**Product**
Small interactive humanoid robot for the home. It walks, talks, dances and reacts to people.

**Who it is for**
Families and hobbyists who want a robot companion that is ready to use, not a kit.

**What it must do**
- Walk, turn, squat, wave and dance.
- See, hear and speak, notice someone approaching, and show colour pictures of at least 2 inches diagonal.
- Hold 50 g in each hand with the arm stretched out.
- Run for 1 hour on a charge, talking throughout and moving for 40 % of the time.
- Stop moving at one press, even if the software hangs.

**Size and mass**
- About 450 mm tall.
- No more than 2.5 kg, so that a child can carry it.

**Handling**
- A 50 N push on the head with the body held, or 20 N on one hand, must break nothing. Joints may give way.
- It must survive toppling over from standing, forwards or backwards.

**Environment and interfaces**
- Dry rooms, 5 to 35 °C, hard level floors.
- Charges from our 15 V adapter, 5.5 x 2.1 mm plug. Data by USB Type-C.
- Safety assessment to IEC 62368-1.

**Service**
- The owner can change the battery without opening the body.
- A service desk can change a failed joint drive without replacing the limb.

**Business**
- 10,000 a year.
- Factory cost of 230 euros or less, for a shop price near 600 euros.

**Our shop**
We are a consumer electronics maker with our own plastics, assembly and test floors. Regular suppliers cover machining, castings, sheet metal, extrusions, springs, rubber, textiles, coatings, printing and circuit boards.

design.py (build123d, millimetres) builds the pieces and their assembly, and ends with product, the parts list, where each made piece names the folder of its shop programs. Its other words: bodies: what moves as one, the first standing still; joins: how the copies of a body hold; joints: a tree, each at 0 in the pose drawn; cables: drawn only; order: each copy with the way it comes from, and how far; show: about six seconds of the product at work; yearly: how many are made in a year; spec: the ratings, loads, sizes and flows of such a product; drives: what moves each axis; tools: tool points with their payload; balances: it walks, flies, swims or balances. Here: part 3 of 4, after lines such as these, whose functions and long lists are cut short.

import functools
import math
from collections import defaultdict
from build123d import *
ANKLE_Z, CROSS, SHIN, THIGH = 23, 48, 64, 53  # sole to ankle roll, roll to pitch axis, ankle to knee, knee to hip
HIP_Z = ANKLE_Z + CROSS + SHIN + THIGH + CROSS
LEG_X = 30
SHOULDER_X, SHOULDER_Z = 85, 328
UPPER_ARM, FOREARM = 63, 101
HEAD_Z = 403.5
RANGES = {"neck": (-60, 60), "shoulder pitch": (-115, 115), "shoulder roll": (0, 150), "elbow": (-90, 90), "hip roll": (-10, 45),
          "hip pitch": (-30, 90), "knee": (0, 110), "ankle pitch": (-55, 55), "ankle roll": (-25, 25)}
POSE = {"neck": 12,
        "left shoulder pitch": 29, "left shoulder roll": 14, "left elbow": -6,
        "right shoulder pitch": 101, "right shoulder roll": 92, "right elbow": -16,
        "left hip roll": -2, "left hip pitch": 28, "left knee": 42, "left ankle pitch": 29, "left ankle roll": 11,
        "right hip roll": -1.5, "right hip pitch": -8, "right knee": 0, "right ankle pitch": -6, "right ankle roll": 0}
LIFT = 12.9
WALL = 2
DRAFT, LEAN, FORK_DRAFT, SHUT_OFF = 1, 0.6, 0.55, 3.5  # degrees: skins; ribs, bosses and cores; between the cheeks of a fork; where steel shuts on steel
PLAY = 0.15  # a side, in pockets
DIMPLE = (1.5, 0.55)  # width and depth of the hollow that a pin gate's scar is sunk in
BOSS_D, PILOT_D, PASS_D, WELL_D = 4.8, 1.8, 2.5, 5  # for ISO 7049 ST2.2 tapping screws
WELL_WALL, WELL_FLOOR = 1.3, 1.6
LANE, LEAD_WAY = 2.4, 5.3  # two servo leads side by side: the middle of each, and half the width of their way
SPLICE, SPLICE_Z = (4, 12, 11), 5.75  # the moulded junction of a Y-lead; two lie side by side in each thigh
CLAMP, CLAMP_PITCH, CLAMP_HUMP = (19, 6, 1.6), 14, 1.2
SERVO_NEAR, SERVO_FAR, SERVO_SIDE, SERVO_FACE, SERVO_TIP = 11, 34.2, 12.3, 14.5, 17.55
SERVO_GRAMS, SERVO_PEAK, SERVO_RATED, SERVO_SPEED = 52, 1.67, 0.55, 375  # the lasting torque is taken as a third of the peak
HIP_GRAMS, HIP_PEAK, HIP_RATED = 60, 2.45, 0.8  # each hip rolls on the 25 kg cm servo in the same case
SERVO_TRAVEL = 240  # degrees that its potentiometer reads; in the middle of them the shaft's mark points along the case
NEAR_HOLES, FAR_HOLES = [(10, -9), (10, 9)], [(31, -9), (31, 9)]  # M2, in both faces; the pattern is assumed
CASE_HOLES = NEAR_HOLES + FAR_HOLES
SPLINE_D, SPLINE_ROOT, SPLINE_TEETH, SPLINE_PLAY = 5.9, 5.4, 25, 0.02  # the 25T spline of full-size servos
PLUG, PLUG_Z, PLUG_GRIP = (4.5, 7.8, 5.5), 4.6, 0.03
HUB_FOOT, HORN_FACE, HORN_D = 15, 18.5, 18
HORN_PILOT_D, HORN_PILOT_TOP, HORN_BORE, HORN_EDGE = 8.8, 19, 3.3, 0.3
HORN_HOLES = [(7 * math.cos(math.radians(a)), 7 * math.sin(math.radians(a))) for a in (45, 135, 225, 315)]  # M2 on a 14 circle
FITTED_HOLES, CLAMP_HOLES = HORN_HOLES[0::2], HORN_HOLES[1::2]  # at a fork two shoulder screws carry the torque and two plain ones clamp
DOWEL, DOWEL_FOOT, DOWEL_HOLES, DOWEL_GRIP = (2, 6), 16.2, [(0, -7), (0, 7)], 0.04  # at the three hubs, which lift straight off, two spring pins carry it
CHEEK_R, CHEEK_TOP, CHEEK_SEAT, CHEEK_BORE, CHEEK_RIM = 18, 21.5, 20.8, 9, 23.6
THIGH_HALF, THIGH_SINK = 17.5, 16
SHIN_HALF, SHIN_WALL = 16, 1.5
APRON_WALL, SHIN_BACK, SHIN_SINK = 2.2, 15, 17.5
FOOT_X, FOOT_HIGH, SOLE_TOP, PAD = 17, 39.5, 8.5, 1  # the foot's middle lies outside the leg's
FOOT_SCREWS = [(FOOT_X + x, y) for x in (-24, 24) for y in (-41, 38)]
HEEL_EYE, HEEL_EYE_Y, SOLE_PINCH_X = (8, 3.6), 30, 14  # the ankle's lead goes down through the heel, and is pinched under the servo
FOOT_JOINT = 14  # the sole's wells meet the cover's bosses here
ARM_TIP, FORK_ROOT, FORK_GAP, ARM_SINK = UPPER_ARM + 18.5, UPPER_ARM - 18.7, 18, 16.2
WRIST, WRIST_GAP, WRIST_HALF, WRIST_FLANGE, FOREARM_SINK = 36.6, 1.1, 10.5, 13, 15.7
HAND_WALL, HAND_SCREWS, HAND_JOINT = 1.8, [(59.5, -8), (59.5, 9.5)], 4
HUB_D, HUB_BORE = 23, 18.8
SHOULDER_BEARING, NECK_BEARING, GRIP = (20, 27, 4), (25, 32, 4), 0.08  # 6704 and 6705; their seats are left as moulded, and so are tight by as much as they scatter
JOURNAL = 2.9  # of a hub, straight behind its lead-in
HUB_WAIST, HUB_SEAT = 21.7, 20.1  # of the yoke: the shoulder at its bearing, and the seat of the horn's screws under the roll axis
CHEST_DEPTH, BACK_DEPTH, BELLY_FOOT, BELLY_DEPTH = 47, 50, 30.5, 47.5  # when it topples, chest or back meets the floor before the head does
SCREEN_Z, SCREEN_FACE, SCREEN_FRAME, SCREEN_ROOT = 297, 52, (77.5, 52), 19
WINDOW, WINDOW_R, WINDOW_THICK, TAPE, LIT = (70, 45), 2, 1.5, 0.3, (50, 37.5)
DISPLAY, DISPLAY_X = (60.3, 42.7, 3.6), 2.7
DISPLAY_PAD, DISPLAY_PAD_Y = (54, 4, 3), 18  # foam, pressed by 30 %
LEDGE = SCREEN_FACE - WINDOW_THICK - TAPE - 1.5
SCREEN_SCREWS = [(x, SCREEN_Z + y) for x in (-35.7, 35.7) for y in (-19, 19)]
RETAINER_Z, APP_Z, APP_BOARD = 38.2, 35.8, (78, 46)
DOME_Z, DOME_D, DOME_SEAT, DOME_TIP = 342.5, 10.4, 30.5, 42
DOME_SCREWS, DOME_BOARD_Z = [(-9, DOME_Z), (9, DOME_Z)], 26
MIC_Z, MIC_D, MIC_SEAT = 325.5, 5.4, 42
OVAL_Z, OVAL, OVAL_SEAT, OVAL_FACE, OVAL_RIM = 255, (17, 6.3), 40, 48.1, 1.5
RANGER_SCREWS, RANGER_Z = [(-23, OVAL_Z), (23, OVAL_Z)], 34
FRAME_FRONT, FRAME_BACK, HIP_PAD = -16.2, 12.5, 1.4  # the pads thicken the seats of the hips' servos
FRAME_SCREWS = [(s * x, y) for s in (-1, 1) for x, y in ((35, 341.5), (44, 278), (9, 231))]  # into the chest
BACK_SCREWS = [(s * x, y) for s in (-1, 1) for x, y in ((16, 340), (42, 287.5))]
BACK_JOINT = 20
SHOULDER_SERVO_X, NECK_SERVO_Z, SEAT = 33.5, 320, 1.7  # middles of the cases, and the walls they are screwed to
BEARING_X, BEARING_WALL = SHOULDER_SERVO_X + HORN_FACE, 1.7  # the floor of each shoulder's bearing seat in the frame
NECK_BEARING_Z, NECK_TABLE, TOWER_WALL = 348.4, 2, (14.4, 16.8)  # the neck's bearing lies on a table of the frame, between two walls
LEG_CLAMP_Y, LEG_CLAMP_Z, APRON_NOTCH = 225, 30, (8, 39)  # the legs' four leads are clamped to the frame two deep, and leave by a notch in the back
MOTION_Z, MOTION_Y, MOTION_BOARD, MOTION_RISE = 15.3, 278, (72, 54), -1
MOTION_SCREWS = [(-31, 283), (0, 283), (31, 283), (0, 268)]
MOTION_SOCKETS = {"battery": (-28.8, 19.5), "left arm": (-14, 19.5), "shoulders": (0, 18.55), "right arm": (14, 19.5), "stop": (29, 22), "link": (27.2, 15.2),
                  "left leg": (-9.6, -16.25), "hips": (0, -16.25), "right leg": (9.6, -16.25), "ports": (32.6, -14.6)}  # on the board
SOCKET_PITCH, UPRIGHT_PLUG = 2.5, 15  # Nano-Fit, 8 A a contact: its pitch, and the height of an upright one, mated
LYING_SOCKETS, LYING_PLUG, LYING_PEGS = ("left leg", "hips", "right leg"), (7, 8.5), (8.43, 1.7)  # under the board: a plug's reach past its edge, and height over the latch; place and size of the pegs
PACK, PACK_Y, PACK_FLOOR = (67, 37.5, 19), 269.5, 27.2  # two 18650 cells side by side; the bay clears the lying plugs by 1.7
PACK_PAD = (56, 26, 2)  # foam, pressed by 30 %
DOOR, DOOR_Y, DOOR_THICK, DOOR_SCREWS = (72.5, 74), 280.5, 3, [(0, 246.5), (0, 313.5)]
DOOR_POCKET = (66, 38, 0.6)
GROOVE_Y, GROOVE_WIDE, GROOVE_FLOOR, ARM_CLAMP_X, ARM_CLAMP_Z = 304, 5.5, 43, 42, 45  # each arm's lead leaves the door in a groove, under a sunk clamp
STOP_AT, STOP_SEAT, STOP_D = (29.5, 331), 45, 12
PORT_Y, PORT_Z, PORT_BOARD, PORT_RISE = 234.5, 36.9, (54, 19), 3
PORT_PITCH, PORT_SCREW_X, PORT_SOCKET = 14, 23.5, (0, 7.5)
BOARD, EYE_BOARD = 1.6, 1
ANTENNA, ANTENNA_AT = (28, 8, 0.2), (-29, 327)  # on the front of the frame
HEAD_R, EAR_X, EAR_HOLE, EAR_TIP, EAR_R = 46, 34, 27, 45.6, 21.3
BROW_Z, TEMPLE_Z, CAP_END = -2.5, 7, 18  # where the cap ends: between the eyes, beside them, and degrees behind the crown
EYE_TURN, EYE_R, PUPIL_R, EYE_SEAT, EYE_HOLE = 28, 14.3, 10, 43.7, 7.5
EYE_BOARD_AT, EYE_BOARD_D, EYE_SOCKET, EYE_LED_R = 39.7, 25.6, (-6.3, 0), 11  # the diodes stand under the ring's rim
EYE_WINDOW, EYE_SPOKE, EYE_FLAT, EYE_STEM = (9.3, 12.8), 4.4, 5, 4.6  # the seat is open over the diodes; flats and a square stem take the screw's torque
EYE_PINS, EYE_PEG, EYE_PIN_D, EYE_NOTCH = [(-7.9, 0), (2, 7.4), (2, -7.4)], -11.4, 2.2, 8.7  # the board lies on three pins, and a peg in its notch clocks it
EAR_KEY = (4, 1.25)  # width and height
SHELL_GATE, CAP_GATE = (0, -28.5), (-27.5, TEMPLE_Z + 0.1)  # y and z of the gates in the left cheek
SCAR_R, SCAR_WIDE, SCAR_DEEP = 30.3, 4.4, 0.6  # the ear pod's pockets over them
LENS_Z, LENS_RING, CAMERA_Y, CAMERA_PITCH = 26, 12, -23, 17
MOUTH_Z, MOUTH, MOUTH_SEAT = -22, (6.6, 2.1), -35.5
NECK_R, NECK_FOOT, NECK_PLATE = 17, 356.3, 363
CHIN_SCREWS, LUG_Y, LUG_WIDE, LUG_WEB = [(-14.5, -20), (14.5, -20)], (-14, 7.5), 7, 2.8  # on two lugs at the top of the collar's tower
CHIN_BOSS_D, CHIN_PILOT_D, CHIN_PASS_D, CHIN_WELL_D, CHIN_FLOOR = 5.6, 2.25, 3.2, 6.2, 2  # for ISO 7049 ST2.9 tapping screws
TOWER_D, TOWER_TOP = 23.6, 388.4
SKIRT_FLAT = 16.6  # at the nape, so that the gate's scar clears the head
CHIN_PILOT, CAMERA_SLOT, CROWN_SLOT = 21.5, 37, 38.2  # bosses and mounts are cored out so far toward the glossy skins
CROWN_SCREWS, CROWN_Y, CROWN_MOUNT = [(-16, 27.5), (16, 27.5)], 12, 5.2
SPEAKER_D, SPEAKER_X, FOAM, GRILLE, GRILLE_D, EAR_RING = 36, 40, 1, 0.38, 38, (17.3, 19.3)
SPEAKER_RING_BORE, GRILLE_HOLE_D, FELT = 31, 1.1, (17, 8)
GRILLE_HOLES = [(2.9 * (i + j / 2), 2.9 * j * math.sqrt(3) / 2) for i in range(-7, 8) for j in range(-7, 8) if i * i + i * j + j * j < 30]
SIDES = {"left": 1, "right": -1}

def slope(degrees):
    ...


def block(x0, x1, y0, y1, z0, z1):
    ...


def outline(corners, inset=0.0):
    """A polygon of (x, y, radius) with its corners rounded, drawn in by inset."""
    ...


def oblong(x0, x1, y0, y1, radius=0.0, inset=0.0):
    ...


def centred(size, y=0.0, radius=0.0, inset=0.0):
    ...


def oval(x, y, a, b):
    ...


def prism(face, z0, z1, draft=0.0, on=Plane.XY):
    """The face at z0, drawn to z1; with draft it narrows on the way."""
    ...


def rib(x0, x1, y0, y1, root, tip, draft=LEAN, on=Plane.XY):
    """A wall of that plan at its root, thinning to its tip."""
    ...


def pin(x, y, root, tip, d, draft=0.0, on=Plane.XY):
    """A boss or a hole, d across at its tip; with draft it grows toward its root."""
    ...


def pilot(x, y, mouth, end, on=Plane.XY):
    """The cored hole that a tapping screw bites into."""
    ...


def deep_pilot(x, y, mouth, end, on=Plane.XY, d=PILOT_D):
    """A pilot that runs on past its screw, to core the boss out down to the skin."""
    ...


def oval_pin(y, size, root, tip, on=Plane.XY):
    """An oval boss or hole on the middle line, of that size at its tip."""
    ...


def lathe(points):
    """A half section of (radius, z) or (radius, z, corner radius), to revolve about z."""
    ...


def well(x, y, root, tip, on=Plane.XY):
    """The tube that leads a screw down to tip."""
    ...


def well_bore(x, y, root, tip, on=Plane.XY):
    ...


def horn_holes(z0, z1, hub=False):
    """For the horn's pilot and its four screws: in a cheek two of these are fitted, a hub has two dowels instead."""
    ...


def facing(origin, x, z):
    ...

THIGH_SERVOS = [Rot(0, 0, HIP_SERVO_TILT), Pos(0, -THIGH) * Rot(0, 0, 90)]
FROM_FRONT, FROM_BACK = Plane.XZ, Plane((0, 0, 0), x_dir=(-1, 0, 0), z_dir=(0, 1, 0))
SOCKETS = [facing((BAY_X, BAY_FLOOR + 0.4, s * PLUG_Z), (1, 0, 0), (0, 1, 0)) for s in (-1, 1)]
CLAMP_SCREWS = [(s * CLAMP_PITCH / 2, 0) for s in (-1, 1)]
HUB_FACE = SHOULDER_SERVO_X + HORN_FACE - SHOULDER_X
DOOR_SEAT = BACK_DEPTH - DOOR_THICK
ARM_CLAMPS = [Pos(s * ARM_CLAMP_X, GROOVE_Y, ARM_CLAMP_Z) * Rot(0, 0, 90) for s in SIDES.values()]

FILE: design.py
def bare_board(size, holes, rise=0.0, pegs=()):
    with BuildPart() as board:
        with BuildSketch():
            add(centred(size, rise, 2.5))
            with Locations(*holes):
                Circle(PASS_D / 2, mode=Mode.SUBTRACT)
        extrude(amount=BOARD)
        if pegs:
            add([pin(x, y, 0, BOARD, LYING_PEGS[1]) for x, y in pegs], mode=Mode.SUBTRACT)
    return board.part


APP_HOLES = [(x, y - SCREEN_Z) for x, y in SCREEN_SCREWS]
MOTION_HOLES = [(x, y - MOTION_Y) for x, y in MOTION_SCREWS]
PORT_HOLES = [(-PORT_SCREW_X, 0), (PORT_SCREW_X, 0)]


def make_application_board():
    return bare_board(APP_BOARD, APP_HOLES)

def make_motion_board():
    return bare_board(MOTION_BOARD, MOTION_HOLES, MOTION_RISE, [(x + s * SOCKET_PITCH, y - LYING_PEGS[0]) for x, y in map(MOTION_SOCKETS.get, LYING_SOCKETS) for s in (-1, 1)])


def make_port_board():
    return bare_board(PORT_BOARD, PORT_HOLES, PORT_RISE)


def make_charge_jack():
    """Upright board socket for a 5.5 x 2.1 plug."""
    high = BACK_DEPTH - 0.3 - PORT_Z
    with BuildPart() as jack:
        add([block(-4.4, 4.4, -4.4, 4.4, 0, 7), pin(0, 0, 7, high, 8.3)])
        add(pin(0, 0, high, high - 9, 5.8).cut(pin(0, 0, high - 1.5, high - 9, 2)), mode=Mode.SUBTRACT)
    return jack.part


def make_data_port():
    """Upright USB Type-C socket, flush with the back so that the plug latches."""
    high = 13
    with BuildPart() as port:
        extrude(centred((8.94, 3.16), radius=1.5), high)
        add(prism(centred((8.34, 2.56), radius=1.2), high - 6.2, high).cut(block(-3.35, 3.35, -0.35, 0.35, 0, high - 1.5)), mode=Mode.SUBTRACT)
    return port.part


def make_main_switch():
    # One piece, switched on; its knob slides 2.2 toward -x in the back's dish
    with BuildPart() as switch:
        add([block(-4.3, 4.3, -2.2, 2.2, 0, 6.5), block(0, 2.2, -1.1, 1.1, 6.5, BACK_DEPTH - 0.3 - PORT_Z)])
    return switch.part


# ================================================================ Head, about its centre
EYES = [facing((0, 0, 0), (0, 0, 1), (s * math.sin(math.radians(EYE_TURN)), -math.cos(math.radians(EYE_TURN)), 0)) for s in (1, -1)]
EARS = [facing((0, 0, 0), (0, 1, 0), (s, 0, 0)) for s in (1, -1)]
EYE_X = EYE_SEAT * math.sin(math.radians(EYE_TURN))
NECK_HORN = NECK_SERVO_Z + HORN_FACE


def skull(on, inset=0.0):
    """The ball between the ears; its cheeks lean in toward the z of on, the way this shell leaves its mould."""
    side, lean = EAR_X - inset, 60 * slope(LEAN)
    cheeks = prism(outline([(-side - lean, -60, 0), (side + lean, -60, 0), (side - lean, 60, 0), (lean - side, 60, 0)]), -60, 60, on=Plane.XZ)
    return (Rot(0, 90, 0) * Solid.make_sphere(HEAD_R - inset, angle1=-90, angle2=90)) & on * cheeks


def sector(corners):
    """A part of the head, by its outline seen from the side: (y, z)."""
    return prism(outline([(y, z, 0) for y, z in corners]), -60, 60, on=Plane.YZ)


def crown_seam(shift):
    """Two points on the seam between the cap and the rear shell."""
    return [(shift, 0), (shift + 60 * slope(CAP_END), 60)]


def head_openings():
    """For the ears, with a notch for each of their two keys, and for the neck."""
    reach, half = EAR_HOLE + EAR_KEY[1], EAR_KEY[0] / 2 + 0.05
    return [*(pin(0, 0, s * 28, s * 60, 2 * EAR_HOLE, on=Plane.YZ).fuse(block(s * 28, s * 60, -reach, reach, -half, half)) for s in (-1, 1)), pin(0, 0, -50, -37, 2 * NECK_R + 0.3)]


def eye_socket(side, grow=0.0):
    """An eye's round seat, as it is seen from straight ahead."""
    return prism(oval(side * EYE_X, 0, EYE_R * math.cos(math.radians(EYE_TURN)) + grow, EYE_R + grow), 20, 60, on=FROM_FRONT)


def eye_openings(side):
    """Through an eye's seat: the hole with two flats for the ring's spigot, and two arcs through which the diodes light its rim."""
    def disc(radius):
        return prism(oval(side * EYE_X, 0, radius * math.cos(math.radians(EYE_TURN)), radius), 20, 60, on=FROM_FRONT)

    def band(half):
        return block(-60, 60, -70, 0, -half, half)

    return [disc(EYE_HOLE - 1) & band(EYE_FLAT + 0.08), *disc(EYE_WINDOW[1]).cut(disc(EYE_WINDOW[0]), band(EYE_SPOKE / 2)).solids()]


def brow(grow=0.0):
    """What belongs to the face, and not to the cap."""
    half = [(EYE_X, BROW_Z + grow, 0), (EYE_X, TEMPLE_Z + grow, 0), (60, TEMPLE_Z + grow, 0), (60, -60, 0)]
    return prism(outline(half + [(-x, z, r) for x, z, r in half[::-1]]), 0, 60, on=FROM_FRONT)


def mouth():
    return oval_pin(MOUTH_Z, MOUTH, 50, -MOUTH_SEAT - 0.3, FROM_FRONT)


def chin_webs(on, tip):
    """Two webs brace each boss or well that ends at tip on a lug of the neck: one down to the chin, one out to the cheek, clear of the ear."""
    return [web for x, z in CHIN_SCREWS for web in (rib(x - 0.9, x + 0.9, z - 25, z, 44, tip + 6, on=on), rib(x, math.copysign(40, x), z - 0.75, z + 0.75, 44, 22, on=on))]


def make_face_shell():
    inner = [pin(x, z, 50, -LUG_Y[0], CHIN_BOSS_D, FORK_DRAFT, FROM_FRONT) for x, z in CHIN_SCREWS] + chin_webs(FROM_FRONT, -LUG_Y[0])
    inner += [oval_pin(MOUTH_Z, (MOUTH[0] + 1.5, MOUTH[1] + 1.5), 50, -MOUTH_SEAT, FROM_FRONT)]
    with BuildPart() as face:
        add(skull(FROM_FRONT) & brow())
        add(skull(FROM_FRONT, WALL).cut(*inner), mode=Mode.SUBTRACT)
        add(head_openings(), mode=Mode.SUBTRACT)
        for side, eye in zip((1, -1), EYES):
            add(eye_socket(side) & eye * block(-30, 30, -30, 30, EYE_SEAT - 1, 60), mode=Mode.SUBTRACT)
            add(eye_socket(side, 0.05) & eye * block(-30, 30, -30, 30, EYE_SEAT - 2.6, EYE_SEAT))
            add([pin(side * (EYE_X + x), z, 48, 30, EYE_PIN_D - 0.25, LEAN, FROM_FRONT) & eye * block(-30, 30, -30, 30, tip, EYE_SEAT - 1.5)
                 for x, z, tip in [*((*at, EYE_BOARD_AT) for at in EYE_PINS), (EYE_PEG, 0, EYE_BOARD_AT - EYE_BOARD - 0.2)]])
            add(eye_openings(side), mode=Mode.SUBTRACT)
        add(mouth(), mode=Mode.SUBTRACT)
        add([deep_pilot(x, z, -LUG_Y[0], CHIN_PILOT - LUG_Y[0], FROM_FRONT, CHIN_PILOT_D) for x, z in CHIN_SCREWS], mode=Mode.SUBTRACT)
    return face.part


LENS_Y = math.sqrt(HEAD_R**2 - LENS_Z**2)
CAMERA_SCREWS = [(s * CAMERA_PITCH / 2, LENS_Z) for s in (-1, 1)]


def lens_funnel():
    with BuildPart() as funnel:
        revolve(lathe([(0, -CAMERA_Y + 1), (3.7, -CAMERA_Y + 1), (3.7, LENS_Y - 4), (LENS_RING / 2 - 1.2, LENS_Y + 4), (LENS_RING / 2 - 1.2, 50), (0, 50)]), Axis.Z)
    return FROM_FRONT * Pos(0, LENS_Z) * funnel.solid()


def eye_notches():
    """Open downward, so that the cap slides on over the eyes' seats."""
    inner = EYE_X - EYE_R * math.cos(math.radians(EYE_TURN)) - 0.19
    return [cut for side in (1, -1) for cut in (eye_socket(side, 0.2), block(side * inner, side * EYE_X, -60, -20, -10, 0))]


def cap_pilots():
    return ([pilot(x, z, -CAMERA_Y - 0.2, 10.8 - CAMERA_Y, FROM_FRONT) for x, z in CAMERA_SCREWS]
            + [pin(x, z, CROWN_Y + 0.2, CROWN_Y - CROWN_MOUNT - 0.4, PILOT_D, on=FROM_BACK) for x, z in CROWN_SCREWS])


def mount_slots(end):
    """They hollow the mounts for the camera and the crown's screws from behind, so that each boss hangs on two thin ribs."""
    skin = block(-60, 60, -60, 0, 0, 60).cut(skull(Plane.XY, WALL + 0.03))
    return [prism(oblong(-x - 1.15, 1.15 - x, z + 2.2, top, inset=(y - end) * slope(LEAN)), end, tip, LEAN, FROM_BACK).cut(skin)
            for places, y, tip, top in ((CAMERA_SCREWS, CAMERA_Y, -45, CAMERA_SLOT), (CROWN_SCREWS, CROWN_Y, CROWN_Y - CROWN_MOUNT - 1, CROWN_SLOT)) for x, z in places]


def make_head_cap():
    mounts = [rib(x - 2.5, x + 2.5, CROWN_Y - CROWN_MOUNT - 0.23, CROWN_Y + 0.23, 50, z - 2.6) for x, z in CROWN_SCREWS]
    mounts += [rib(x - 2.4, x + 2.4, -50, CAMERA_Y + 0.15, 40, z - 2.4) for x, z in CAMERA_SCREWS]
    lens = Rot(-math.degrees(math.asin(LENS_Z / HEAD_R)), 0, 0) * Pos(0, 0.25 - math.sqrt(HEAD_R**2 - LENS_RING**2 / 4), 0) * Rot(90, 0, 0) * Solid.make_torus(LENS_RING / 2 + 0.4, 0.6)
    with BuildPart() as cap:
        add(skull(Plane.XY) & sector([(-60, -20), (0, -20), *crown_seam(-0.05), (-60, 60)]))
        add(skull(Plane.XY, WALL), mode=Mode.SUBTRACT)
        add([lens, *(mount & skull(Plane.XY, WALL - 0.4) for mount in mounts)])
        add([brow(0.1), *head_openings(), *eye_notches()], mode=Mode.SUBTRACT)
        add([lens_funnel(), *cap_pilots(), *mount_slots(CROWN_Y + 1)], mode=Mode.SUBTRACT)
    return cap.part


def head_wells():
    seat = LUG_Y[1] + CHIN_FLOOR
    chin = [pin(x, z, 50, seat, CHIN_WELL_D, LEAN, FROM_BACK).fuse(pin(x, z, seat + 1, LUG_Y[1] - 0.2, CHIN_PASS_D, on=FROM_BACK)) for x, z in CHIN_SCREWS]
    return chin + [well_bore(x, z, 50, CROWN_Y, FROM_BACK) for x, z in CROWN_SCREWS]


def make_rear_head_shell():
    wells = [pin(x, z, 50, LUG_Y[1], CHIN_WELL_D + 2 * WELL_WALL, LEAN, FROM_BACK) for x, z in CHIN_SCREWS] + [well(x, z, 50, CROWN_Y, FROM_BACK) for x, z in CROWN_SCREWS]
    with BuildPart() as shell:
        add(skull(FROM_BACK) & sector([(0, -60), (60, -60), (60, 60), *crown_seam(0.05)[::-1]]))
        add([skull(FROM_BACK, WALL), *head_openings()], mode=Mode.SUBTRACT)
        add([brace & skull(FROM_BACK, 0.6) for brace in wells + chin_webs(FROM_BACK, LUG_Y[1])])
        add(head_wells(), mode=Mode.SUBTRACT)
    return shell.part


def ear_pod_room(grow=0.0):
    wall, ledge = EAR_HOLE - 1.95 + grow, SPEAKER_X - 1.6 + grow
    with BuildPart() as room:
        revolve(lathe([(0, 25), (wall + 0.2, 25), (wall, ledge + 0.6, 2), (EAR_RING[1] + 2.3, SPEAKER_X + 2.8 + grow, 0.5), (EAR_RING[1] + 1.3 - grow / 2, ledge), (0, ledge)]), Axis.Z)
    return room.solid()


def scar_pockets():
    """Hidden under the pod's rim, they keep it off the scars of the head's gates, either way round. Each is cored through the flange."""
    low, top = EAR_X - WALL - 3, EAR_X + 0.1 + SCAR_DEEP
    with BuildPart() as band:
        revolve(lathe([(EAR_HOLE - 0.5, low), (SCAR_R + 0.2, low), (SCAR_R, top), (EAR_HOLE - 0.3, top)]), Axis.Z)
    half, (x, y) = SCAR_WIDE / 2, CAP_GATE
    ways = [rib(-half, half, 0, SHELL_GATE[1] - 4, low, top, 2 * DRAFT), rib(0, x - 4, y - 1.2, y - 1.2 + SCAR_WIDE, low, top, 2 * DRAFT)]
    return [band.solid() & Rot(0, 0, turn) * way for way in ways for turn in (0, 180)]


def make_ear_pod():
    """The three head shells close in its groove: two keys keep it from turning, and four crush ribs from buzzing. The speaker lies on its ledge."""
    foot, flange, neck = EAR_X + 0.1, EAR_X - WALL - 0.45, EAR_HOLE - 0.15
    base, seat, rim = math.sqrt(HEAD_R**2 - EAR_X**2), EAR_RING[1] + 0.1, SPEAKER_D / 2 + PLAY
    with BuildPart() as pod:
        revolve(lathe([(rim - 2, flange - 1.4), (neck + 1.7, flange - 1.4), (neck + 1.7, flange), (neck, flange), (neck, foot), (base + 0.2, foot), (base + 0.1, foot + 1, 0.8),
                       (27, 40, 25), (EAR_R + 0.7, EAR_TIP - 0.2, 2), (seat + 0.05, EAR_TIP - 0.2), (seat, SPEAKER_X + 2), (rim, SPEAKER_X + 2), (rim, SPEAKER_X), (rim - 2, SPEAKER_X)]), Axis.Z)
        add([block(s * (neck - 1), s * (neck + EAR_KEY[1]), -EAR_KEY[0] / 2, EAR_KEY[0] / 2, flange, foot) for s in (-1, 1)])
        with PolarLocations(EAR_HOLE + GRIP / 2 - 1, 4, 40, 360):
            add(pin(0, 0, flange, foot, 2))
        add([ear_pod_room(), *scar_pockets()], mode=Mode.SUBTRACT)
    return pod.part


GRILLE_X = SPEAKER_X + 2 + FOAM


def make_speaker():
    with BuildPart() as speaker:
        revolve(lathe([(0, SPEAKER_X - 5), (8, SPEAKER_X - 5), (8, SPEAKER_X - 2.5), (SPEAKER_D / 2 - 2.2, SPEAKER_X - 1), (SPEAKER_D / 2 - 2.2, SPEAKER_X), (SPEAKER_D / 2, SPEAKER_X),
                       (SPEAKER_D / 2, SPEAKER_X + 2), (SPEAKER_D / 2 - 2.5, SPEAKER_X + 2), (6, SPEAKER_X - 0.5), (0, SPEAKER_X + 0.5)]), Axis.Z)
    return speaker.part


def make_speaker_ring():
    """Drawn at its free thickness; the grille presses it."""
    with BuildPart() as ring:
        with BuildSketch():
            Circle(GRILLE_D / 2)
            Circle(SPEAKER_RING_BORE / 2, mode=Mode.SUBTRACT)
        extrude(amount=1.5 * FOAM)
    return ring.part


def make_ear_grille():
    with BuildPart() as grille:
        with BuildSketch():
            Circle(GRILLE_D / 2)
            with Locations(*GRILLE_HOLES):
                Circle(GRILLE_HOLE_D / 2, mode=Mode.SUBTRACT)
        extrude(amount=GRILLE)
    return grille.part


def ear_ring_dimple():
    """Under the ring, and open to its hidden outside"""
    (wide, deep), foot = DIMPLE, GRILLE_X + GRILLE
    return rib(-wide / 2, wide / 2, EAR_RING[0] + 1.1, EAR_RING[1] + 1, foot, foot + deep, SHUT_OFF)


def make_ear_ring():
    inner, outer = EAR_RING
    with BuildPart() as ring:
        revolve(lathe([(inner, GRILLE_X + GRILLE), (outer + 0.05, GRILLE_X + GRILLE), (outer, EAR_TIP, 0.6), (inner + 0.5, EAR_TIP, 0.6)]), Axis.Z)
        add(ear_ring_dimple(), mode=Mode.SUBTRACT)
    return ring.part


def make_eye_ring():
    """A diffuser: the diodes shine straight at the back of its rim, which glows round the pupil."""
    spigot = EYE_HOLE - 1.15
    with BuildPart() as ring:
        revolve(lathe([(0, EYE_SEAT - 1), (spigot - 0.65, EYE_SEAT - 1), (spigot, EYE_SEAT), (EYE_R, EYE_SEAT), (EYE_R, EYE_SEAT + 1.15, 0.5), (PUPIL_R + 0.1, EYE_SEAT + 2.3),
                       (PUPIL_R + 0.1, EYE_SEAT + 1.1), (0, EYE_SEAT + 1.1)]), Axis.Z)
        add([block(s * EYE_FLAT, s * EYE_HOLE, -EYE_HOLE, EYE_HOLE, EYE_SEAT - 1, EYE_SEAT) for s in (-1, 1)], mode=Mode.SUBTRACT)
        add(prism(centred((EYE_STEM, EYE_STEM), 0, 1, -0.1), EYE_SEAT - 1, EYE_SEAT + 1.1), mode=Mode.SUBTRACT)
    return ring.part


def make_eye_centre():
    foot, top = EYE_SEAT + 1.1, HEAD_R + 1.2
    with BuildPart() as pupil:
        with BuildSketch(Plane.XZ):
            with BuildLine():
                Polyline((0, top), (0, foot), (PUPIL_R, foot), (PUPIL_R, foot + 1.2))
                TangentArc((0, top), (PUPIL_R, foot + 1.2), tangent=(1, 0))
            make_face()
        revolve(axis=Axis.Z)
        add(prism(centred((EYE_STEM, EYE_STEM), 0, 1), foot, EYE_BOARD_AT, DRAFT))
        add(pilot(0, 0, EYE_BOARD_AT, top - 1.3), mode=Mode.SUBTRACT)
        add(Rot(0, 0, 45) * rib(0, EYE_STEM, -DIMPLE[0] / 2, DIMPLE[0] / 2, EYE_BOARD_AT, EYE_BOARD_AT + DIMPLE[1], SHUT_OFF), mode=Mode.SUBTRACT)  # for the gate
    return pupil.part


def make_eye_board():
    """With a notch on each side, so that it serves for both eyes."""
    with BuildPart() as board:
        with BuildSketch():
            Circle(EYE_BOARD_D / 2)
            Circle(PASS_D / 2, mode=Mode.SUBTRACT)
            add([oblong(-EYE_PIN_D / 2 - 0.1, EYE_PIN_D / 2 + 0.1, s * EYE_NOTCH, s * EYE_BOARD_D, 1) for s in (-1, 1)], mode=Mode.SUBTRACT)
        extrude(amount=EYE_BOARD)
    return board.part


def make_camera():
    """A board camera: z = 0 is its board's front."""
    with BuildPart() as camera:
        add([prism(centred((CAMERA_PITCH + 5.5, 8.5), radius=1.5), -1, 0), block(-4, 4, -4, 4, 0, 4), pin(0, 0, 4, LENS_Y + CAMERA_Y - 2.6, 7)])
        add(pin(0, 0, LENS_Y + CAMERA_Y - 2.6, LENS_Y + CAMERA_Y - 3.4, 2.5, 45), mode=Mode.SUBTRACT)
        add([pin(x, 0, -1, 0, PASS_D) for x, _ in CAMERA_SCREWS], mode=Mode.SUBTRACT)
    return camera.part


def make_mouth_felt():
    with BuildPart() as felt:
        extrude(centred(FELT, radius=3), 1)
    return felt.part


def neck_window():
    """The way for the head's leads and their plugs, from the hub into the chest."""
    return rib(-5.1, 5.1, -HUB_D / 2 - 3, -7.3, NECK_HORN - 1, NECK_BEARING_Z - 2, SHUT_OFF)


def tower_bore(grow=0.0):
    return pin(0, 0, TOWER_TOP + grow, NECK_HORN + CHEEK_SEAT - HORN_FACE - grow, HUB_BORE + grow, FORK_DRAFT)


def lug(x, z):
    """A boss on a web at the tower's side, drawn from the middle both ways."""
    way, y = math.copysign(1, x), HEAD_Z + z
    return [shape for end in LUG_Y for shape in (pin(x, y, 0, -end, LUG_WIDE - 2 * abs(end) * slope(LEAN), LEAN, FROM_FRONT),
                                                 rib(way * 7.5, x, y - LUG_WEB / 2, y + LUG_WEB / 2, 0, -0.95 * end, on=FROM_FRONT))]


def make_neck_collar():
    """Its hub stands on the neck servo's horn and runs in the ball bearing that its skirt hides. The hub goes on as a tower into the head, which is screwed to its top and bears on the skirt."""
    floor, hub, under = NECK_HORN + CHEEK_SEAT - HORN_FACE, HUB_D / 2, NECK_PLATE - WALL
    journal, seat = (NECK_BEARING[0] + GRIP) / 2, NECK_BEARING_Z + NECK_BEARING[2]
    with BuildPart() as collar:
        revolve(lathe([(0, NECK_HORN), (hub - 0.55, NECK_HORN), (hub - 0.17, NECK_HORN + 0.4), (hub, NECK_BEARING_Z - 1.8), (journal - 0.15, NECK_BEARING_Z), (journal, seat - JOURNAL), (journal, seat),
                       (journal + 0.6, seat), (journal + 0.8, under), (NECK_R - 1.9, under), (NECK_R - 1.7, NECK_FOOT), (NECK_R, NECK_FOOT), (NECK_R + 0.1, NECK_PLATE - 0.4), (NECK_R - 0.3, NECK_PLATE),
                       (TOWER_D / 2 + 0.3, NECK_PLATE + 0.7, 1.5), (TOWER_D / 2, TOWER_TOP, 0.5), (0, TOWER_TOP)]), Axis.Z)
        add([shape for x, z in CHIN_SCREWS for shape in lug(x, z)])
        flat = [(SKIRT_FLAT - 0.1, NECK_FOOT - 0.2, 0), (20, NECK_FOOT - 0.2, 0), (20, NECK_PLATE, 0), (SKIRT_FLAT - 0.05, NECK_PLATE, 0), (SKIRT_FLAT, NECK_PLATE - 0.4, 0)]
        add(prism(outline(flat), -6, 6, on=Plane.YZ), mode=Mode.SUBTRACT)
        add([tower_bore(), *(Rot(0, 0, 90) * hole for hole in horn_holes(NECK_HORN, floor, hub=True)), neck_window()], mode=Mode.SUBTRACT)
        add([pin(x, HEAD_Z + z, -end, 0, CHIN_PASS_D - 0.1, FORK_DRAFT, FROM_FRONT) for x, z in CHIN_SCREWS for end in LUG_Y], mode=Mode.SUBTRACT)
    return collar.part


# ================================================================ Standard screws
def pan_screw(d, length, head_d, head_high, point):
    with BuildPart() as screw:
        revolve(lathe([(0, -length), (d / 2 - point[0], -length), (d / 2, point[1] - length), (d / 2, 0), (head_d / 2, 0), (head_d / 2, head_high, head_high / 2), (0, head_high)]), Axis.Z)
        add([block(-a, a, -b, b, head_high * 0.35, head_high) for a, b in ((d / 2, d / 8), (d / 8, d / 2))], mode=Mode.SUBTRACT)
    return screw.part


def make_machine_screw(d, length):
    """ISO 7045"""
    return pan_screw(d, length, {2: 4, 3: 5.6}[d], 0.8 * d, (0.12 * d, 0.12 * d))


def make_tapping_screw(length, d=2.2):
    """ISO 7049"""
    head_d, head_high, tip = {2.2: (4.2, 1.8, 0.4), 2.9: (5.5, 2.4, 0.6)}[d]
    return pan_screw(d, length, head_d, head_high, ((d - tip) / 2, 0.8 * d))


links, joints = {"torso": Pos(0, 0, LIFT)}, []


def point(at, local=(0, 0, 0)):
    return [round(v, 4) for v in (at * Pos(*local)).position]


def heading(at, local):
    return [round(v, 5) for v in (at * Pos(*local)).position - at.position]


def hinge(name, on, moves, at, axis, after=None):
    """after: the angle that another joint must have before this one has its whole range."""
    base, (low, high) = links[on] * Pos(*at), RANGES[name.removeprefix("left ").removeprefix("right ")]
    links[moves] = base * Location((0, 0, 0), axis, POSE[name])
    joints.append({"name": name, "type": "hinge", "on": on, "moves": moves, "at": point(base), "axis": heading(base, axis), "range": [low - POSE[name], high - POSE[name]]})
    if after:
        joints[-1]["after"] = {joint: angle - POSE[joint] for joint, angle in after.items()}


hinge("neck", "torso", "head", (0, 0, HEAD_Z), (0, 0, 1))
for side, s in SIDES.items():
    forward, outward, astride = (-1, 0, 0), (0, -s, 0), {f"{other} hip roll": 20 for other in SIDES if other != side}
    hinge(f"{side} shoulder pitch", "torso", f"{side} shoulder", (s * SHOULDER_X, 0, SHOULDER_Z), forward)
    hinge(f"{side} shoulder roll", f"{side} shoulder", f"{side} upper arm", (0, 0, 0), outward)
    hinge(f"{side} elbow", f"{side} upper arm", f"{side} forearm", (0, 0, -UPPER_ARM), outward, {f"{side} shoulder roll": 90})
    hinge(f"{side} hip roll", "torso", f"{side} hip", (s * LEG_X, 0, HIP_Z), outward, astride)
    hinge(f"{side} hip pitch", f"{side} hip", f"{side} thigh", (0, 0, -CROSS), forward)
    hinge(f"{side} knee", f"{side} thigh", f"{side} shin", (0, 0, -THIGH), (1, 0, 0))
    hinge(f"{side} ankle pitch", f"{side} shin", f"{side} ankle", (0, 0, -SHIN), forward)
    hinge(f"{side} ankle roll", f"{side} ankle", f"{side} foot", (0, 0, -CROSS), outward, astride)

# ================================================================ Where each copy lies, and the order in which they go together
places, bodies, joins, drives, servos = defaultdict(list), {name: [] for name in links}, [], [], {}
UP, DOWN, FLIP = (0, 0, 1), (0, 0, -1), Rot(180, 0, 0)
CHEST, BACK = links["torso"] * FROM_FRONT.location, links["torso"] * FROM_BACK.location


def copy(piece, body, at):
    places[piece].append(at)
    bodies[body].append(f"{piece}-{len(places[piece])}")
    return bodies[body][-1]


def step(names, at, way=UP, travel=60):
    return {"put": names, "from": heading(at, way), "travel": travel}


def fit(piece, body, at, way=UP, travel=60, join=None):
    """One copy, brought in along way; join: (the copy that holds it, how)."""
    name = copy(piece, body, at)
    if join:
        joins.append([name, *join])
    return step([name], at, way, travel)


def screws(piece, body, at, holes, z, travel=60):
    """Screws whose heads bear at z, driven down at's z."""
    return step([copy(piece, body, at * Pos(x, y, z)) for x, y in holes], at, UP, travel)


def group(name, steps):
    return {"group": name, "steps": steps}


def horn_teeth(joint, at, turned, sense):
    """By how many teeth a horn's notch is set on from the shaft's mark, so that the middle of the joint's range is the middle of the servo's travel."""
    along, up, notch = (Vector(heading(*way)) for way in ((at, (1, 0, 0)), (at, UP), (turned, (1, 0, 0))))
    posed = math.degrees(math.atan2(along.cross(notch).dot(up), along.dot(notch)))
    middle = posed + sense * up.dot(Vector(joint["axis"])) * sum(joint["range"]) / 2
    teeth = round(math.remainder(middle, 360) / TOOTH)
    assert abs(math.remainder(middle, TOOTH)) + (joint["range"][1] - joint["range"][0]) / 2 < SERVO_TRAVEL / 2
    return teeth


def servo(joint, at, way, socket, splices=()):
    """A servo with its lead plugged in, and the splices that are taped to its end."""
    axis = next(j for j in joints if j["name"] == joint)
    standing = joint.endswith(("neck", "shoulder pitch", "hip roll", "knee", "ankle pitch"))
    case_on, output_on = (axis["on"], axis["moves"]) if standing else (axis["moves"], axis["on"])
    turned = Plane(at.position, x_dir=heading(links[output_on], HORN_KEY[joint.split(" ", 1)[-1]]), z_dir=heading(at, UP)).location
    teeth = horn_teeth(axis, at, turned, 1 if standing else -1)
    kind, rated, peak = ("Hip servo", HIP_RATED, HIP_PEAK) if joint.endswith("hip roll") else ("Servo", SERVO_RATED, SERVO_PEAK)
    case, output = copy(f"{kind} case", case_on, at), copy(f"{kind} output", output_on, turned * Rot(0, 0, -teeth * TOOTH))
    servos[joint] = {"at": at, "turned": turned, "teeth": teeth, "case on": case_on, "output on": output_on, "socket": at * SOCKETS[socket], "splices": splices}
    drives.append({"joint": joint, "by": [case, output], "rated": rated, "peak": peak, "speed": SERVO_SPEED, "brake": False})
    steps = [{"put": [case, output]}, fit("Servo plug", case_on, at * SOCKETS[socket], travel=15, join=(case, "press")),
             *(fit("Lead splice", case_on, place, (1, 0, 0), 15, join=(case, "glue")) for place in splices)]
    return [group(f"{joint} servo", steps), step([f"@{joint} servo"], at, way)]


TOOTH = 360 / SPLINE_TEETH
HORN_KEY = {"neck": (0, 1, 0), "shoulder pitch": (0, 1, 0), "shoulder roll": (1, 0, 0), "elbow": (0, 0, 1), "hip roll": (0, 0, 1), "hip pitch": (0, 0, 1),
            "knee": (0, 1, 0), "ankle pitch": (0, 0, 1), "ankle roll": (0, 0, 1)}  # the line of the fork that each horn's notch lies on


def horn(joint):
    put = fit("Horn", servos[joint]["output on"], servos[joint]["turned"], travel=20)
    servos[joint]["horn"] = put["put"][0]
    return put


def dowels(joint):
    """Pressed into the horn before a hub comes down on it."""
    unit = servos[joint]
    pins = [copy("Dowel", unit["output on"], unit["turned"] * Pos(x, y, DOWEL_FOOT)) for x, y in DOWEL_HOLES]
    joins.extend([name, unit["horn"], "press"] for name in pins)
    return step(pins, unit["turned"], UP, 20)


def horn_screws(joint, piece="Screw M2x5", seat=CHEEK_SEAT, holes=HORN_HOLES):
    body, at = servos[joint]["output on"], servos[joint]["turned"]
    return [screws(piece, body, at, holes, seat), screws("Screw M3x6", body, at, [(0, 0)], HORN_PILOT_TOP)]


def cheek_screws(joint):
    """The fitted screws go in first and seat on the horn; with all four out, the cheek slides off again."""
    return [screws("Fitted screw", servos[joint]["output on"], servos[joint]["turned"], FITTED_HOLES, HORN_FACE), *horn_screws(joint, holes=CLAMP_HOLES)]


def lead_clamp(at):
    return [fit("Lead clamp", "torso", at, travel=30), screws("Tapping screw 6.5", "torso", at, CLAMP_SCREWS, CLAMP[2])]


def bearing(name, stands, turns, at, way):
    """Its two rings, which go in together."""
    rings = [copy(f"{name} outer ring", stands, at), copy(f"{name} inner ring", turns, at)]
    return rings, step(rings, at, way, 30)


def idler(joint):
    unit = servos[joint]
    return [fit("Idler disc", unit["output on"], unit["turned"] * FLIP, travel=20), screws("Shoulder screw", unit["case on"], unit["at"] * FLIP, [(0, 0)], SERVO_TIP, 20)]


def pivot(joint, fork=None):
    """A fork is screwed to the horn, takes the idler in its other cheek, and gets its caps."""
    body, at = servos[joint]["output on"], servos[joint]["turned"]
    return cheek_screws(joint) + idler(joint) + [fit("Joint cap", body, at * side, travel=15, join=(fork, "snap")) for side in (Location(), FLIP) if fork]


def case_screws(joint, holes, z, piece="Screw M2x6", faces=(Location(), FLIP)):
    return [screws(piece, servos[joint]["case on"], servos[joint]["at"] * face, holes, z) for face in faces]


def leg(side, s):
    foot, ankle, shin, thigh, hip = (f"{side} {link}" for link in ("foot", "ankle", "shin", "thigh", "hip"))
    ankle_roll, ankle_pitch, knee, hip_pitch = (f"{side} {axis}" for axis in ("ankle roll", "ankle pitch", "knee", "hip pitch"))
    floor, sideways = links[foot] * Pos(0, 0, -ANKLE_Z), facing((0, 0, 0), (0, 1, 0), (1, 0, 0))
    sole, low_bracket = copy(f"Sole plate {side}", foot, floor), copy("Crossed bracket", ankle, links[ankle])
    foot_steps = [
        {"put": [sole]}, *servo(ankle_roll, links[foot] * facing((0, 0, 0), (s, 0, 0), (0, s, 0)), (0, -1, 0), s > 0),
        *case_screws(ankle_roll, FAR_HOLES, SERVO_FACE + SEAT), horn(ankle_roll), step([low_bracket], links[ankle]), *pivot(ankle_roll),
        {"put": [copy(f"Foot cover {side}", foot, floor)], "path": [heading(floor, (0, 0, 7)), heading(floor, (-6 * s, 0, 0)), heading(links[ankle], (0, 0, 100))]},
        screws("Tapping screw 6.5", foot, floor * FLIP, [(s * x, -y) for x, y in FOOT_SCREWS], WELL_FLOOR - FOOT_JOINT),
        fit("Sole pad", foot, floor * Pos(s * FOOT_X, 0, 0), DOWN, 20, join=(sole, "glue"))]

    box, shin_bracket = links[shin] * Pos(0, 0, -SHIN) * sideways, copy("Shin bracket", shin, links[shin])
    shin_steps = [
        {"put": [copy("Shin cover left", shin, box)]}, *servo(ankle_pitch, box * Rot(0, 0, 90) * FLIP, UP, s < 0), fit("Shin cover right", shin, box, DOWN),
        *case_screws(ankle_pitch, NEAR_HOLES, SHIN_HALF), step([shin_bracket], links[shin], (0, -1, 0)), *case_screws(ankle_pitch, FAR_HOLES, SHIN_SINK, "Screw M2x8"), horn(ankle_pitch)]

    shell = links[thigh] * sideways
    splices = [shell * THIGH_SERVOS[0] * Pos(SERVO_FAR, 0, way * s * SPLICE_Z) for way in (1, -1)]
    thigh_steps = [
        {"put": [copy("Thigh shell left", thigh, shell)]}, *servo(hip_pitch, shell * THIGH_SERVOS[0] * FLIP, UP, s < 0, splices), *servo(knee, shell * THIGH_SERVOS[1] * FLIP, UP, s < 0),
        fit("Thigh shell right", thigh, shell, DOWN), *case_screws(hip_pitch, CASE_HOLES, THIGH_SINK), *case_screws(knee, CASE_HOLES, THIGH_SINK), horn(hip_pitch), horn(knee)]

    high_bracket = copy("Crossed bracket", hip, links[hip] * Pos(0, 0, -CROSS) * FLIP)
    return group(f"{side} leg", [
        *foot_steps, group(shin, shin_steps), step([f"@{shin}"], links[ankle], UP, 80), *pivot(ankle_pitch, low_bracket),
        group(thigh, thigh_steps), step([f"@{thigh}"], links[shin], (0, 1, 0), 100), *pivot(knee, shin_bracket),
        step([high_bracket], links[hip]), *pivot(hip_pitch, high_bracket)])


ARM_FRONT, ARM_BACK = facing((0, 0, 0), DOWN, (0, -1, 0)), facing((0, 0, 0), DOWN, (0, 1, 0))


def arm(side, s):
    upper, fore, roll, elbow = (f"{side} {name}" for name in ("upper arm", "forearm", "shoulder roll", "elbow"))
    front, back = links[fore] * ARM_FRONT, links[fore] * ARM_BACK
    fore_steps = [
        {"put": [copy("Forearm back", fore, back)]}, *servo(elbow, back, DOWN, 1), fit("Forearm front", fore, front), *case_screws(elbow, NEAR_HOLES, FOREARM_SINK),
        fit(f"{side.title()} claw back", fore, back), fit(f"{side.title()} claw front", fore, front),
        screws("Tapping screw 9.5", fore, front, [(x, s * y) for x, y in HAND_SCREWS], HAND_JOINT + WELL_FLOOR), horn(elbow), *idler(elbow)]
    front, back = links[upper] * ARM_FRONT, links[upper] * ARM_BACK
    return group(f"{side} arm", [
        *fore_steps, fit("Upper arm back", upper, back), *cheek_screws(elbow), *servo(roll, front, UP, 0, [back * Pos(SERVO_FAR, 0, 0) * Rot(90, 0, 0)]), fit("Upper arm front", upper, front),
        *case_screws(roll, FAR_HOLES, ARM_SINK), horn(roll)])

def skeleton():
    """The frame with its five servos, the motion board, the three hubs in their bearings, and both legs."""
    torso = links["torso"]
    frame = copy("Torso frame", "torso", BACK)
    steps = [{"put": [frame]}, fit("Antenna", "torso", CHEST * Pos(*ANTENNA_AT, -FRAME_FRONT), join=(frame, "glue"))]
    seated = dict(z=SERVO_FACE + SEAT, holes=CASE_HOLES)
    steps += servo("neck", torso * facing((0, 0, NECK_SERVO_Z), (0, 1, 0), UP), (1, 0, 0), 0)
    steps += [horn("neck"), *case_screws("neck", faces=[Location()], **seated)]
    for side, s in SIDES.items():
        pitch, roll = f"{side} shoulder pitch", f"{side} hip roll"
        steps += servo(pitch, torso * facing((s * SHOULDER_SERVO_X, 0, SHOULDER_Z), DOWN, (s, 0, 0)), (0, s, 0), 0)
        steps += [horn(pitch), *case_screws(pitch, faces=[Location()], **seated)]
        steps += servo(roll, torso * facing((s * LEG_X, 0, HIP_Z), UP, (0, -s, 0)), (0, 0, -s), s > 0)
        steps += [*case_screws(roll, faces=[Location() if s > 0 else FLIP], **seated), horn(roll)]
    for side, s in SIDES.items():
        steps += [leg(side, s), step([f"@{side} leg"], links[f"{side} hip"], DOWN, 80), *pivot(f"{side} hip roll")]
    for side, s in SIDES.items():
        yoke = links[f"{side} shoulder"] * facing((0, 0, 0), (0, 1, 0), (s, 0, 0))
        pitch = f"{side} shoulder pitch"
        (outer, inner), press_in = bearing("Shoulder bearing", "torso", f"{side} shoulder", torso * facing((s * BEARING_X, 0, SHOULDER_Z), (0, 1, 0), (s, 0, 0)), UP)
        joins.append([outer, frame, "press"])
        steps += [dowels(pitch), press_in, fit("Shoulder yoke", f"{side} shoulder", yoke, join=(inner, "press")), *horn_screws(pitch, "Screw M2x16", HORN_FACE - HUB_FACE - HUB_SEAT)]
    (outer, inner), press_in = bearing("Neck bearing", "torso", "head", torso * Pos(0, 0, NECK_BEARING_Z), UP)
    joins.append([outer, frame, "press"])
    steps += [dowels("neck"), press_in, fit("Neck collar", "head", links["head"] * Pos(0, 0, -HEAD_Z), join=(inner, "press")), *horn_screws("neck")]
    return steps + [fit("Motion board", "torso", MOTION_AT), screws("Tapping screw 6.5", "torso", BACK, MOTION_SCREWS, MOTION_Z + BOARD)]


APP_AT = CHEST * Pos(0, SCREEN_Z, APP_Z) * Rot(0, 180, 0)
MOTION_AT = BACK * Pos(0, MOTION_Y, MOTION_Z)
PORT_AT = BACK * Pos(0, PORT_Y, PORT_Z - BOARD)


def chest():
    shell, inside, screen = copy("Chest shell", "torso", CHEST), CHEST * Rot(0, 180, 0), CHEST * Pos(0, SCREEN_Z, 0)
    return group("chest", [
        {"put": [shell]}, fit("Window tape", "torso", screen * Pos(0, 0, SCREEN_FACE - WINDOW_THICK - TAPE), join=(shell, "glue")),
        fit("Screen window", "torso", screen * Pos(0, 0, SCREEN_FACE - WINDOW_THICK), join=("Window tape-1", "glue")),
        fit("Motion sensor", "torso", CHEST * Pos(0, DOME_Z), DOWN), screws("Tapping screw 6.5", "torso", inside, DOME_SCREWS, -DOME_BOARD_Z),
        fit("Microphone", "torso", CHEST * Pos(0, MIC_Z), DOWN, join=(shell, "glue")),
        fit("Belly window", "torso", CHEST * Pos(0, OVAL_Z), DOWN), fit("Distance sensor", "torso", CHEST * Pos(0, OVAL_Z), DOWN),
        screws("Tapping screw 6.5", "torso", inside, RANGER_SCREWS, -RANGER_Z),
        fit("Display", "torso", screen * Pos(DISPLAY_X, 0, LEDGE), DOWN),
        *(fit("Display pad", "torso", screen * Pos(0, s * DISPLAY_PAD_Y, LEDGE - DISPLAY[2] - DISPLAY_PAD[2]), DOWN, join=("Display-1", "glue")) for s in (-1, 1)),
        fit("Display retainer", "torso", CHEST, DOWN), fit("Application board", "torso", APP_AT),
        screws("Tapping screw 13", "torso", APP_AT, APP_HOLES, BOARD)])


def back():
    board, top = copy("Port board", "torso", PORT_AT), PORT_AT * Pos(0, 0, BOARD)
    ports = [fit(piece, "torso", top * Pos(x, 0, 0), join=(board, "solder")) for piece, x in (("Main switch", -PORT_PITCH), ("Data port", 0), ("Charge jack", PORT_PITCH))]
    return group("back", [{"put": [copy("Back shell", "torso", BACK)]}, group("ports", [{"put": [board]}, *ports]), step(["@ports"], BACK, DOWN),
                          screws("Tapping screw 6.5", "torso", PORT_AT * Rot(0, 180, 0), PORT_HOLES, 0),
                          fit("Stop button", "torso", BACK * Pos(*STOP_AT, STOP_SEAT), travel=30), fit("Stop button nut", "torso", BACK * Pos(*STOP_AT, STOP_SEAT - 3.6), DOWN, 30)])


def head():
    at = links["head"]
    face, front = copy("Face shell", "head", at), at * FROM_FRONT.location
    steps = [{"put": [face]}, fit("Mouth felt", "head", front * Pos(0, MOUTH_Z, -MOUTH_SEAT - 1), DOWN, join=(face, "glue"))]
    for eye in EYES:
        board = at * eye * Pos(0, 0, EYE_BOARD_AT - EYE_BOARD)
        steps += [fit("Eye ring", "head", at * eye), fit("Eye centre", "head", at * eye), fit("Eye board", "head", board, DOWN, 25), screws("Tapping screw 6.5", "head", board * FLIP, [(0, 0)], 0, 25)]
    for side, ear in zip(SIDES, EARS):
        pod = copy("Ear pod", "head", at * ear)
        steps += [group(f"{side} ear", [{"put": [pod]}, fit("Speaker", "head", at * ear), fit("Speaker ring", "head", at * ear * Pos(0, 0, SPEAKER_X + 2)),
                                        fit("Ear grille", "head", at * ear * Pos(0, 0, GRILLE_X)), fit("Ear ring", "head", at * ear, join=(pod, "glue"))]), step([f"@{side} ear"], at, (0, 1, 0), 80)]
    camera = front * Pos(0, LENS_Z, -CAMERA_Y)
    cap = group("cap", [{"put": [copy("Head cap", "head", at)]}, fit("Camera", "head", camera, DOWN, 70), screws("Tapping screw 6.5", "head", camera * FLIP, [(x, 0) for x, _ in CAMERA_SCREWS], 1, 70)])
    rear = at * FROM_BACK.location
    return [group("face", [*steps, cap, step(["@cap"], at)]), step(["@face"], front, UP, 90), fit("Rear head shell", "head", at, (0, 1, 0), 80),
            screws("Tapping screw 32", "head", rear, CHIN_SCREWS, LUG_Y[1] + CHIN_FLOOR, 70), screws("Tapping screw 6.5", "head", rear, CROWN_SCREWS, CROWN_Y + WELL_FLOOR)]


# The head goes on while the torso is open, and its leads are dropped through the neck. Chest and back each wait 60 off their place while their leads are plugged.
# The arms' leads, the stop button and the pack are plugged last, through the opening under the door, so an arm comes off without opening the torso.
order = [*skeleton(), *head(), chest(), step(["@chest"], CHEST, UP, 120), screws("Tapping screw 6.5", "torso", BACK, FRAME_SCREWS, -SERVO_FACE, 80),
         *lead_clamp(BACK * Pos(0, LEG_CLAMP_Y, LEG_CLAMP_Z)), back(), step(["@back"], BACK, UP, 90), screws("Tapping screw 6.5", "torso", BACK, BACK_SCREWS, BACK_JOINT + WELL_FLOOR)]
for number, (side, s) in enumerate(SIDES.items(), 1):
    order += [arm(side, s), step([f"@{side} arm"], links[f"{side} shoulder"], (s, 0, 0), 80), *pivot(f"{side} shoulder roll", f"Shoulder yoke-{number}"), *lead_clamp(BACK * ARM_CLAMPS[s > 0])]
order += [fit("Battery", "torso", BACK * Pos(0, PACK_Y, PACK_FLOOR)),
          group("door", [{"put": [copy("Battery door", "torso", BACK)]}, fit("Battery pad", "torso", BACK * Pos(0, PACK_Y, DOOR_SEAT + DOOR_POCKET[2] - PACK_PAD[2]), DOWN, join=("Battery door-1", "glue"))]),
          step(["@door"], BACK), screws("Tapping screw 6.5", "torso", BACK, DOOR_SCREWS, DOOR_SEAT + 1.2)]


# ================================================================ Leads
# The way of each, by what it goes to: points on the upright links, each in that link's own coordinates. A way without a side serves both.
# A limb's lead is held on each side of a joint, and the free loop between holds the length that the joint's whole range takes:
#   shoulder  back's clamp to the upper arm's ribs     elbow  upper arm's ribs to the forearm's     hip  frame's clamp to the splices in the thigh
#   knee      splices to the shin's upper bridge, rolling inside the fork                           ankle  shin's lower bridge to the sole's rib
# The loops between frame and application board, and beside the battery bay, let chest and back stand 60 off while they are plugged.
def lane(x, points, shift=0):
    """A way in a leg's middle plane, laid at x; it drifts across by shift."""
    return [(x + shift * k / (len(points) - 1), y, z) for k, (y, z) in enumerate(points)]


PLUG_END = MOTION_Y + MOTION_RISE - MOTION_BOARD[1] / 2 - LYING_PLUG[0]  # the legs' leads run straight through their plugs so far
HIP_LOOPS = {"left": [(-15, 50, -22), (2, 62, -26), (12, 68, -40), (12, 68, -57)], "right": [(-14, 54, -21), (3, 71, -21), (13, 85, -32), (13, 83, -49)]}
INTO_HOOD = [(47, -6.2), (41.7, -4.4), (38.3, -4.2)]
UNDER_HIP = [(29.9, -21.9), (26.2, -23.4), (22.7, -22.4)]
ROUND_KNEE_SERVO = [(19.9, -21.4), (16.5, -21.4), (14.1, -23.2), (13.2, -26)]
OUT_AT_KNEE = [(13.2, -47), (14.1, -51.4), (16.4, -54.4), (18.3, -59)]
KNEE_LOOPS = {"left": [(0, -19.3), (-7.5, -19.5), (-9.3, -23.3), (-4.5, -27.3)], "right": [(4, -20.3), (-2, -23.5), (-1.5, -27.3)]}
OVER_SHIN = [(2.5, -29), (6.5, -29.2), (9.5, -29), (12, -30.1), (13.1, -33)]


def to_ankle(side, start, x, *rest):
    """A tail from the splice to the shin, where it lies at x."""
    thigh = lane(start, UNDER_HIP) + lane(start, ROUND_KNEE_SERVO, 2) + lane(start + 2.5, [(13.2, -30), (13.2, -38)], 2) + lane(x, OUT_AT_KNEE)
    return {"thigh": thigh, "shin": lane(x, [*KNEE_LOOPS[side], *OVER_SHIN, *rest])}


ROUTES = {
    "hip roll": {"torso": [(1.7, 12.1, PLUG_END), (2, 9.8, 238.7), (3, 3.8, 238), (6, -2, 243), (10, -4.6, 252), (14.5, -4.6, 257)]},
    "thigh clamp": {"torso": [(11.3, 12.1, PLUG_END), (10.5, 15, 238), (6.5, 25, 236), (2.8, 29.2, 231.5), (2.3, 29.4, 227), (2.3, 29.4, 223), (2.6, 31.2, 218.8), (5, 37.5, 214.5)]},
    "ankle clamp": {"torso": [(7.9, 12.1, PLUG_END), (7.3, 14.6, 237), (5, 23, 234.3), (2.6, 27.6, 231), (2.3, 28.2, 227), (2.3, 28.2, 223), (2.6, 29.8, 218), (5, 36.5, 212.8)]},
    **{f"{side} {name} trunk": {"hip": [(x - k * inside / 3, y - lower, z - lower) for k, (x, y, z) in enumerate(HIP_LOOPS[side])], "thigh": [(way * SPLICE_Z + 2.5, 59, -9), *lane(way * SPLICE_Z, INTO_HOOD)]}
       for side in SIDES for name, way, inside, lower in (("thigh", 1, 0, 0), ("ankle", -1, 6, 1.5))},
    "hip pitch": {"thigh": lane(SPLICE_Z - LANE, [*UNDER_HIP, (19.9, -21.1), (17.9, -18.9)], 1)},
    "knee": {"thigh": lane(SPLICE_Z + LANE, UNDER_HIP) + lane(SPLICE_Z + LANE, [*ROUND_KNEE_SERVO, (11.9, -29.8)], -2.5)},
    **{f"{side} ankle pitch": to_ankle(side, LANE - SPLICE_Z, LANE, (13.1, -37.5), (11.8, -40.7)) for side in SIDES},
    **{f"{side} ankle roll": {**to_ankle(side, -LANE - SPLICE_Z, -LANE, (13.1, -46), (12.9, -51), (13.1, -54.5), (14.3, -58.3), (18, -62)),
                              "ankle": [(-2, 33, -3), (-1, 46, -13), (0, 46, -25), (0, 35, -28.5)],
                              "foot": [(0, 30.2, 13), (0.5, 30, 4), (3, 30.3, -7), (6, 27, -13.2), (7, 21, -15.3), (7, 13, -14.5), (8.5, 6.7, -13.4), (11.5, PLUG_Z, -13),
                                       (SOLE_PINCH_X, PLUG_Z, -12.9), (17.5, PLUG_Z, -13), (20.7, PLUG_Z, -11.7)]} for side in SIDES},
    "left shoulder pitch": {"torso": [(5.8, 36.5, 299), (13, 37, 305.5), (24, 31, 308.5), (28.4, 22, 308)]},
    "right shoulder pitch": {"torso": [(-5.8, 36.5, 298.5), (-12, 37, 303.5), (-15, 25, 305.4), (-14.6, 12.1, 305.4), (-14.9, -5, 304.6), (-17.2, -14.8, 305.5), (-24.5, -16, 306)]},
    "arm clamp": {"torso": [(15.3, 37.5, 298.5), (21, 42.6, 302), (29, 43.8, GROOVE_Y), (35, 43.8, GROOVE_Y), (ARM_CLAMP_X, 44.4, GROOVE_Y), (49, 43.9, GROOVE_Y), (55, 43.9, GROOVE_Y)]},
    "left shoulder loop": {"torso": [(64, 44, 307), (70, 44, 319), (74, 43, 335), (85, 41, 342), (96, 38, 335), (98, 33, 323)]},
    "right shoulder loop": {"torso": [(-63, 45, 307), (-69, 45, 320), (-77, 42, 333), (-88, 37, 332)], "shoulder": [(-5, 27, 19)]},
    "arm trunk": {"upper arm": [(LANE, 26.3, -16), (LANE, 22, -21.5), (LANE, 17, -24), (LANE, 15.2, -28.5), (LANE, 15.2, -32.8), (2, 14, -35.8), (1, 10.5, -36.6)]},
    "shoulder roll": {"upper arm": [(3.7, -10.3, -36.5), (8, -11.8, -36.8), (12.3, -9, -35.5), (13.7, -3.5, -31), (13.7, 1.5, -26.5), (12.2, 4, -23)]},
    "elbow": {"upper arm": [(-3.7, -10.3, -36.8), (-7.5, -12, -37.7), (-11, -9, -38.5), (-11.3, 0, -39), (-8.5, 9, -39.5), (-4, 13.6, -37.5), (-LANE, 15.2, -33.3), (-LANE, 15.2, -28.5),
                            (-LANE, 16.5, -25), (-LANE, 20, -23.7), (-LANE, 23.4, -26.5), (-1, 25.2, -38), (2, 25.5, -63)],
              "forearm": [(7.5, 25.5, -15), (8.3, 21.8, -21.5), (5, 17, -23.2), (0.5, 15.3, -23.2), (-5.8, 15.1, -23.2), (-8.8, 15, -23.2), (-11.6, 13.1, -23), (-13.3, 9.3, -22.5), (-12, 5.7, -22)]},
    "neck": {"torso": [(-0.8, 38, 298), (-6, 41, 303), (-14, 39.5, 309), (-19.2, 29.9, 312), (-14.9, 23.1, 314.8)]},
    "minus": {"torso": [(-17.1, 43, 297.1), (1.6, 44.6, 293), (20.6, 45.5, 292.5), (28.8, 42.3, 296.2)]},
    "plus": {"torso": [(-13.9, 41.2, 295.2), (-0.2, 42.5, 296.1), (10.6, 44.8, 294.4), (22.2, 43.5, 296.6)]},
    "thermistor": {"torso": [(-11, 37.3, 292.3), (0, 39, 292), (12, 40.3, 292.5), (19.5, 40, 296.5)]},
    "stop": {"torso": [(-30, 22, 330), (-33, 19.5, 322), (-36, 26, 312), (-32, 30.5, 303)]},
    "ports": {"torso": [(-41.3, 21.1, 264.6), (-41.7, 27.2, 269.8), (-41, 30, 278), (-40.5, 36, 280.5), (-40, 40, 274), (-39.5, 38, 255), (-36, 32, 244.5), (-22, 27, 242), (-6, 24.4, 242)]},
    "link": {"torso": [(-26.7, 29.5, 294.5), (-24, 32, 301), (-19.5, 26, 306), (-17.3, 14, 305.3), (-17.2, 0, 302.3), (-13, -14, 302.6), (-12.5, -20.5, 298), (-16, -22, 280), (-8, -24, 267),
                       (8, -27.5, 264.5), (15.3, -31, 267)]},
    "display": {"torso": [(0, -35.3, 271.5), (0, -37, 275), (0, -37.3, 285), (0, -42, 295)]},
    "microphone": {"torso": [(-7, -32.8, 324.4), (-2, -34.5, 325.6)]},
    "antenna": {"torso": [(-14, -28, 306), (-27.1, -26, 297), (-28.1, -23, 279.9), (-35.6, -19.8, 275.1), (-39.3, -18.4, 289.9), (-32, -17.6, 312)]},
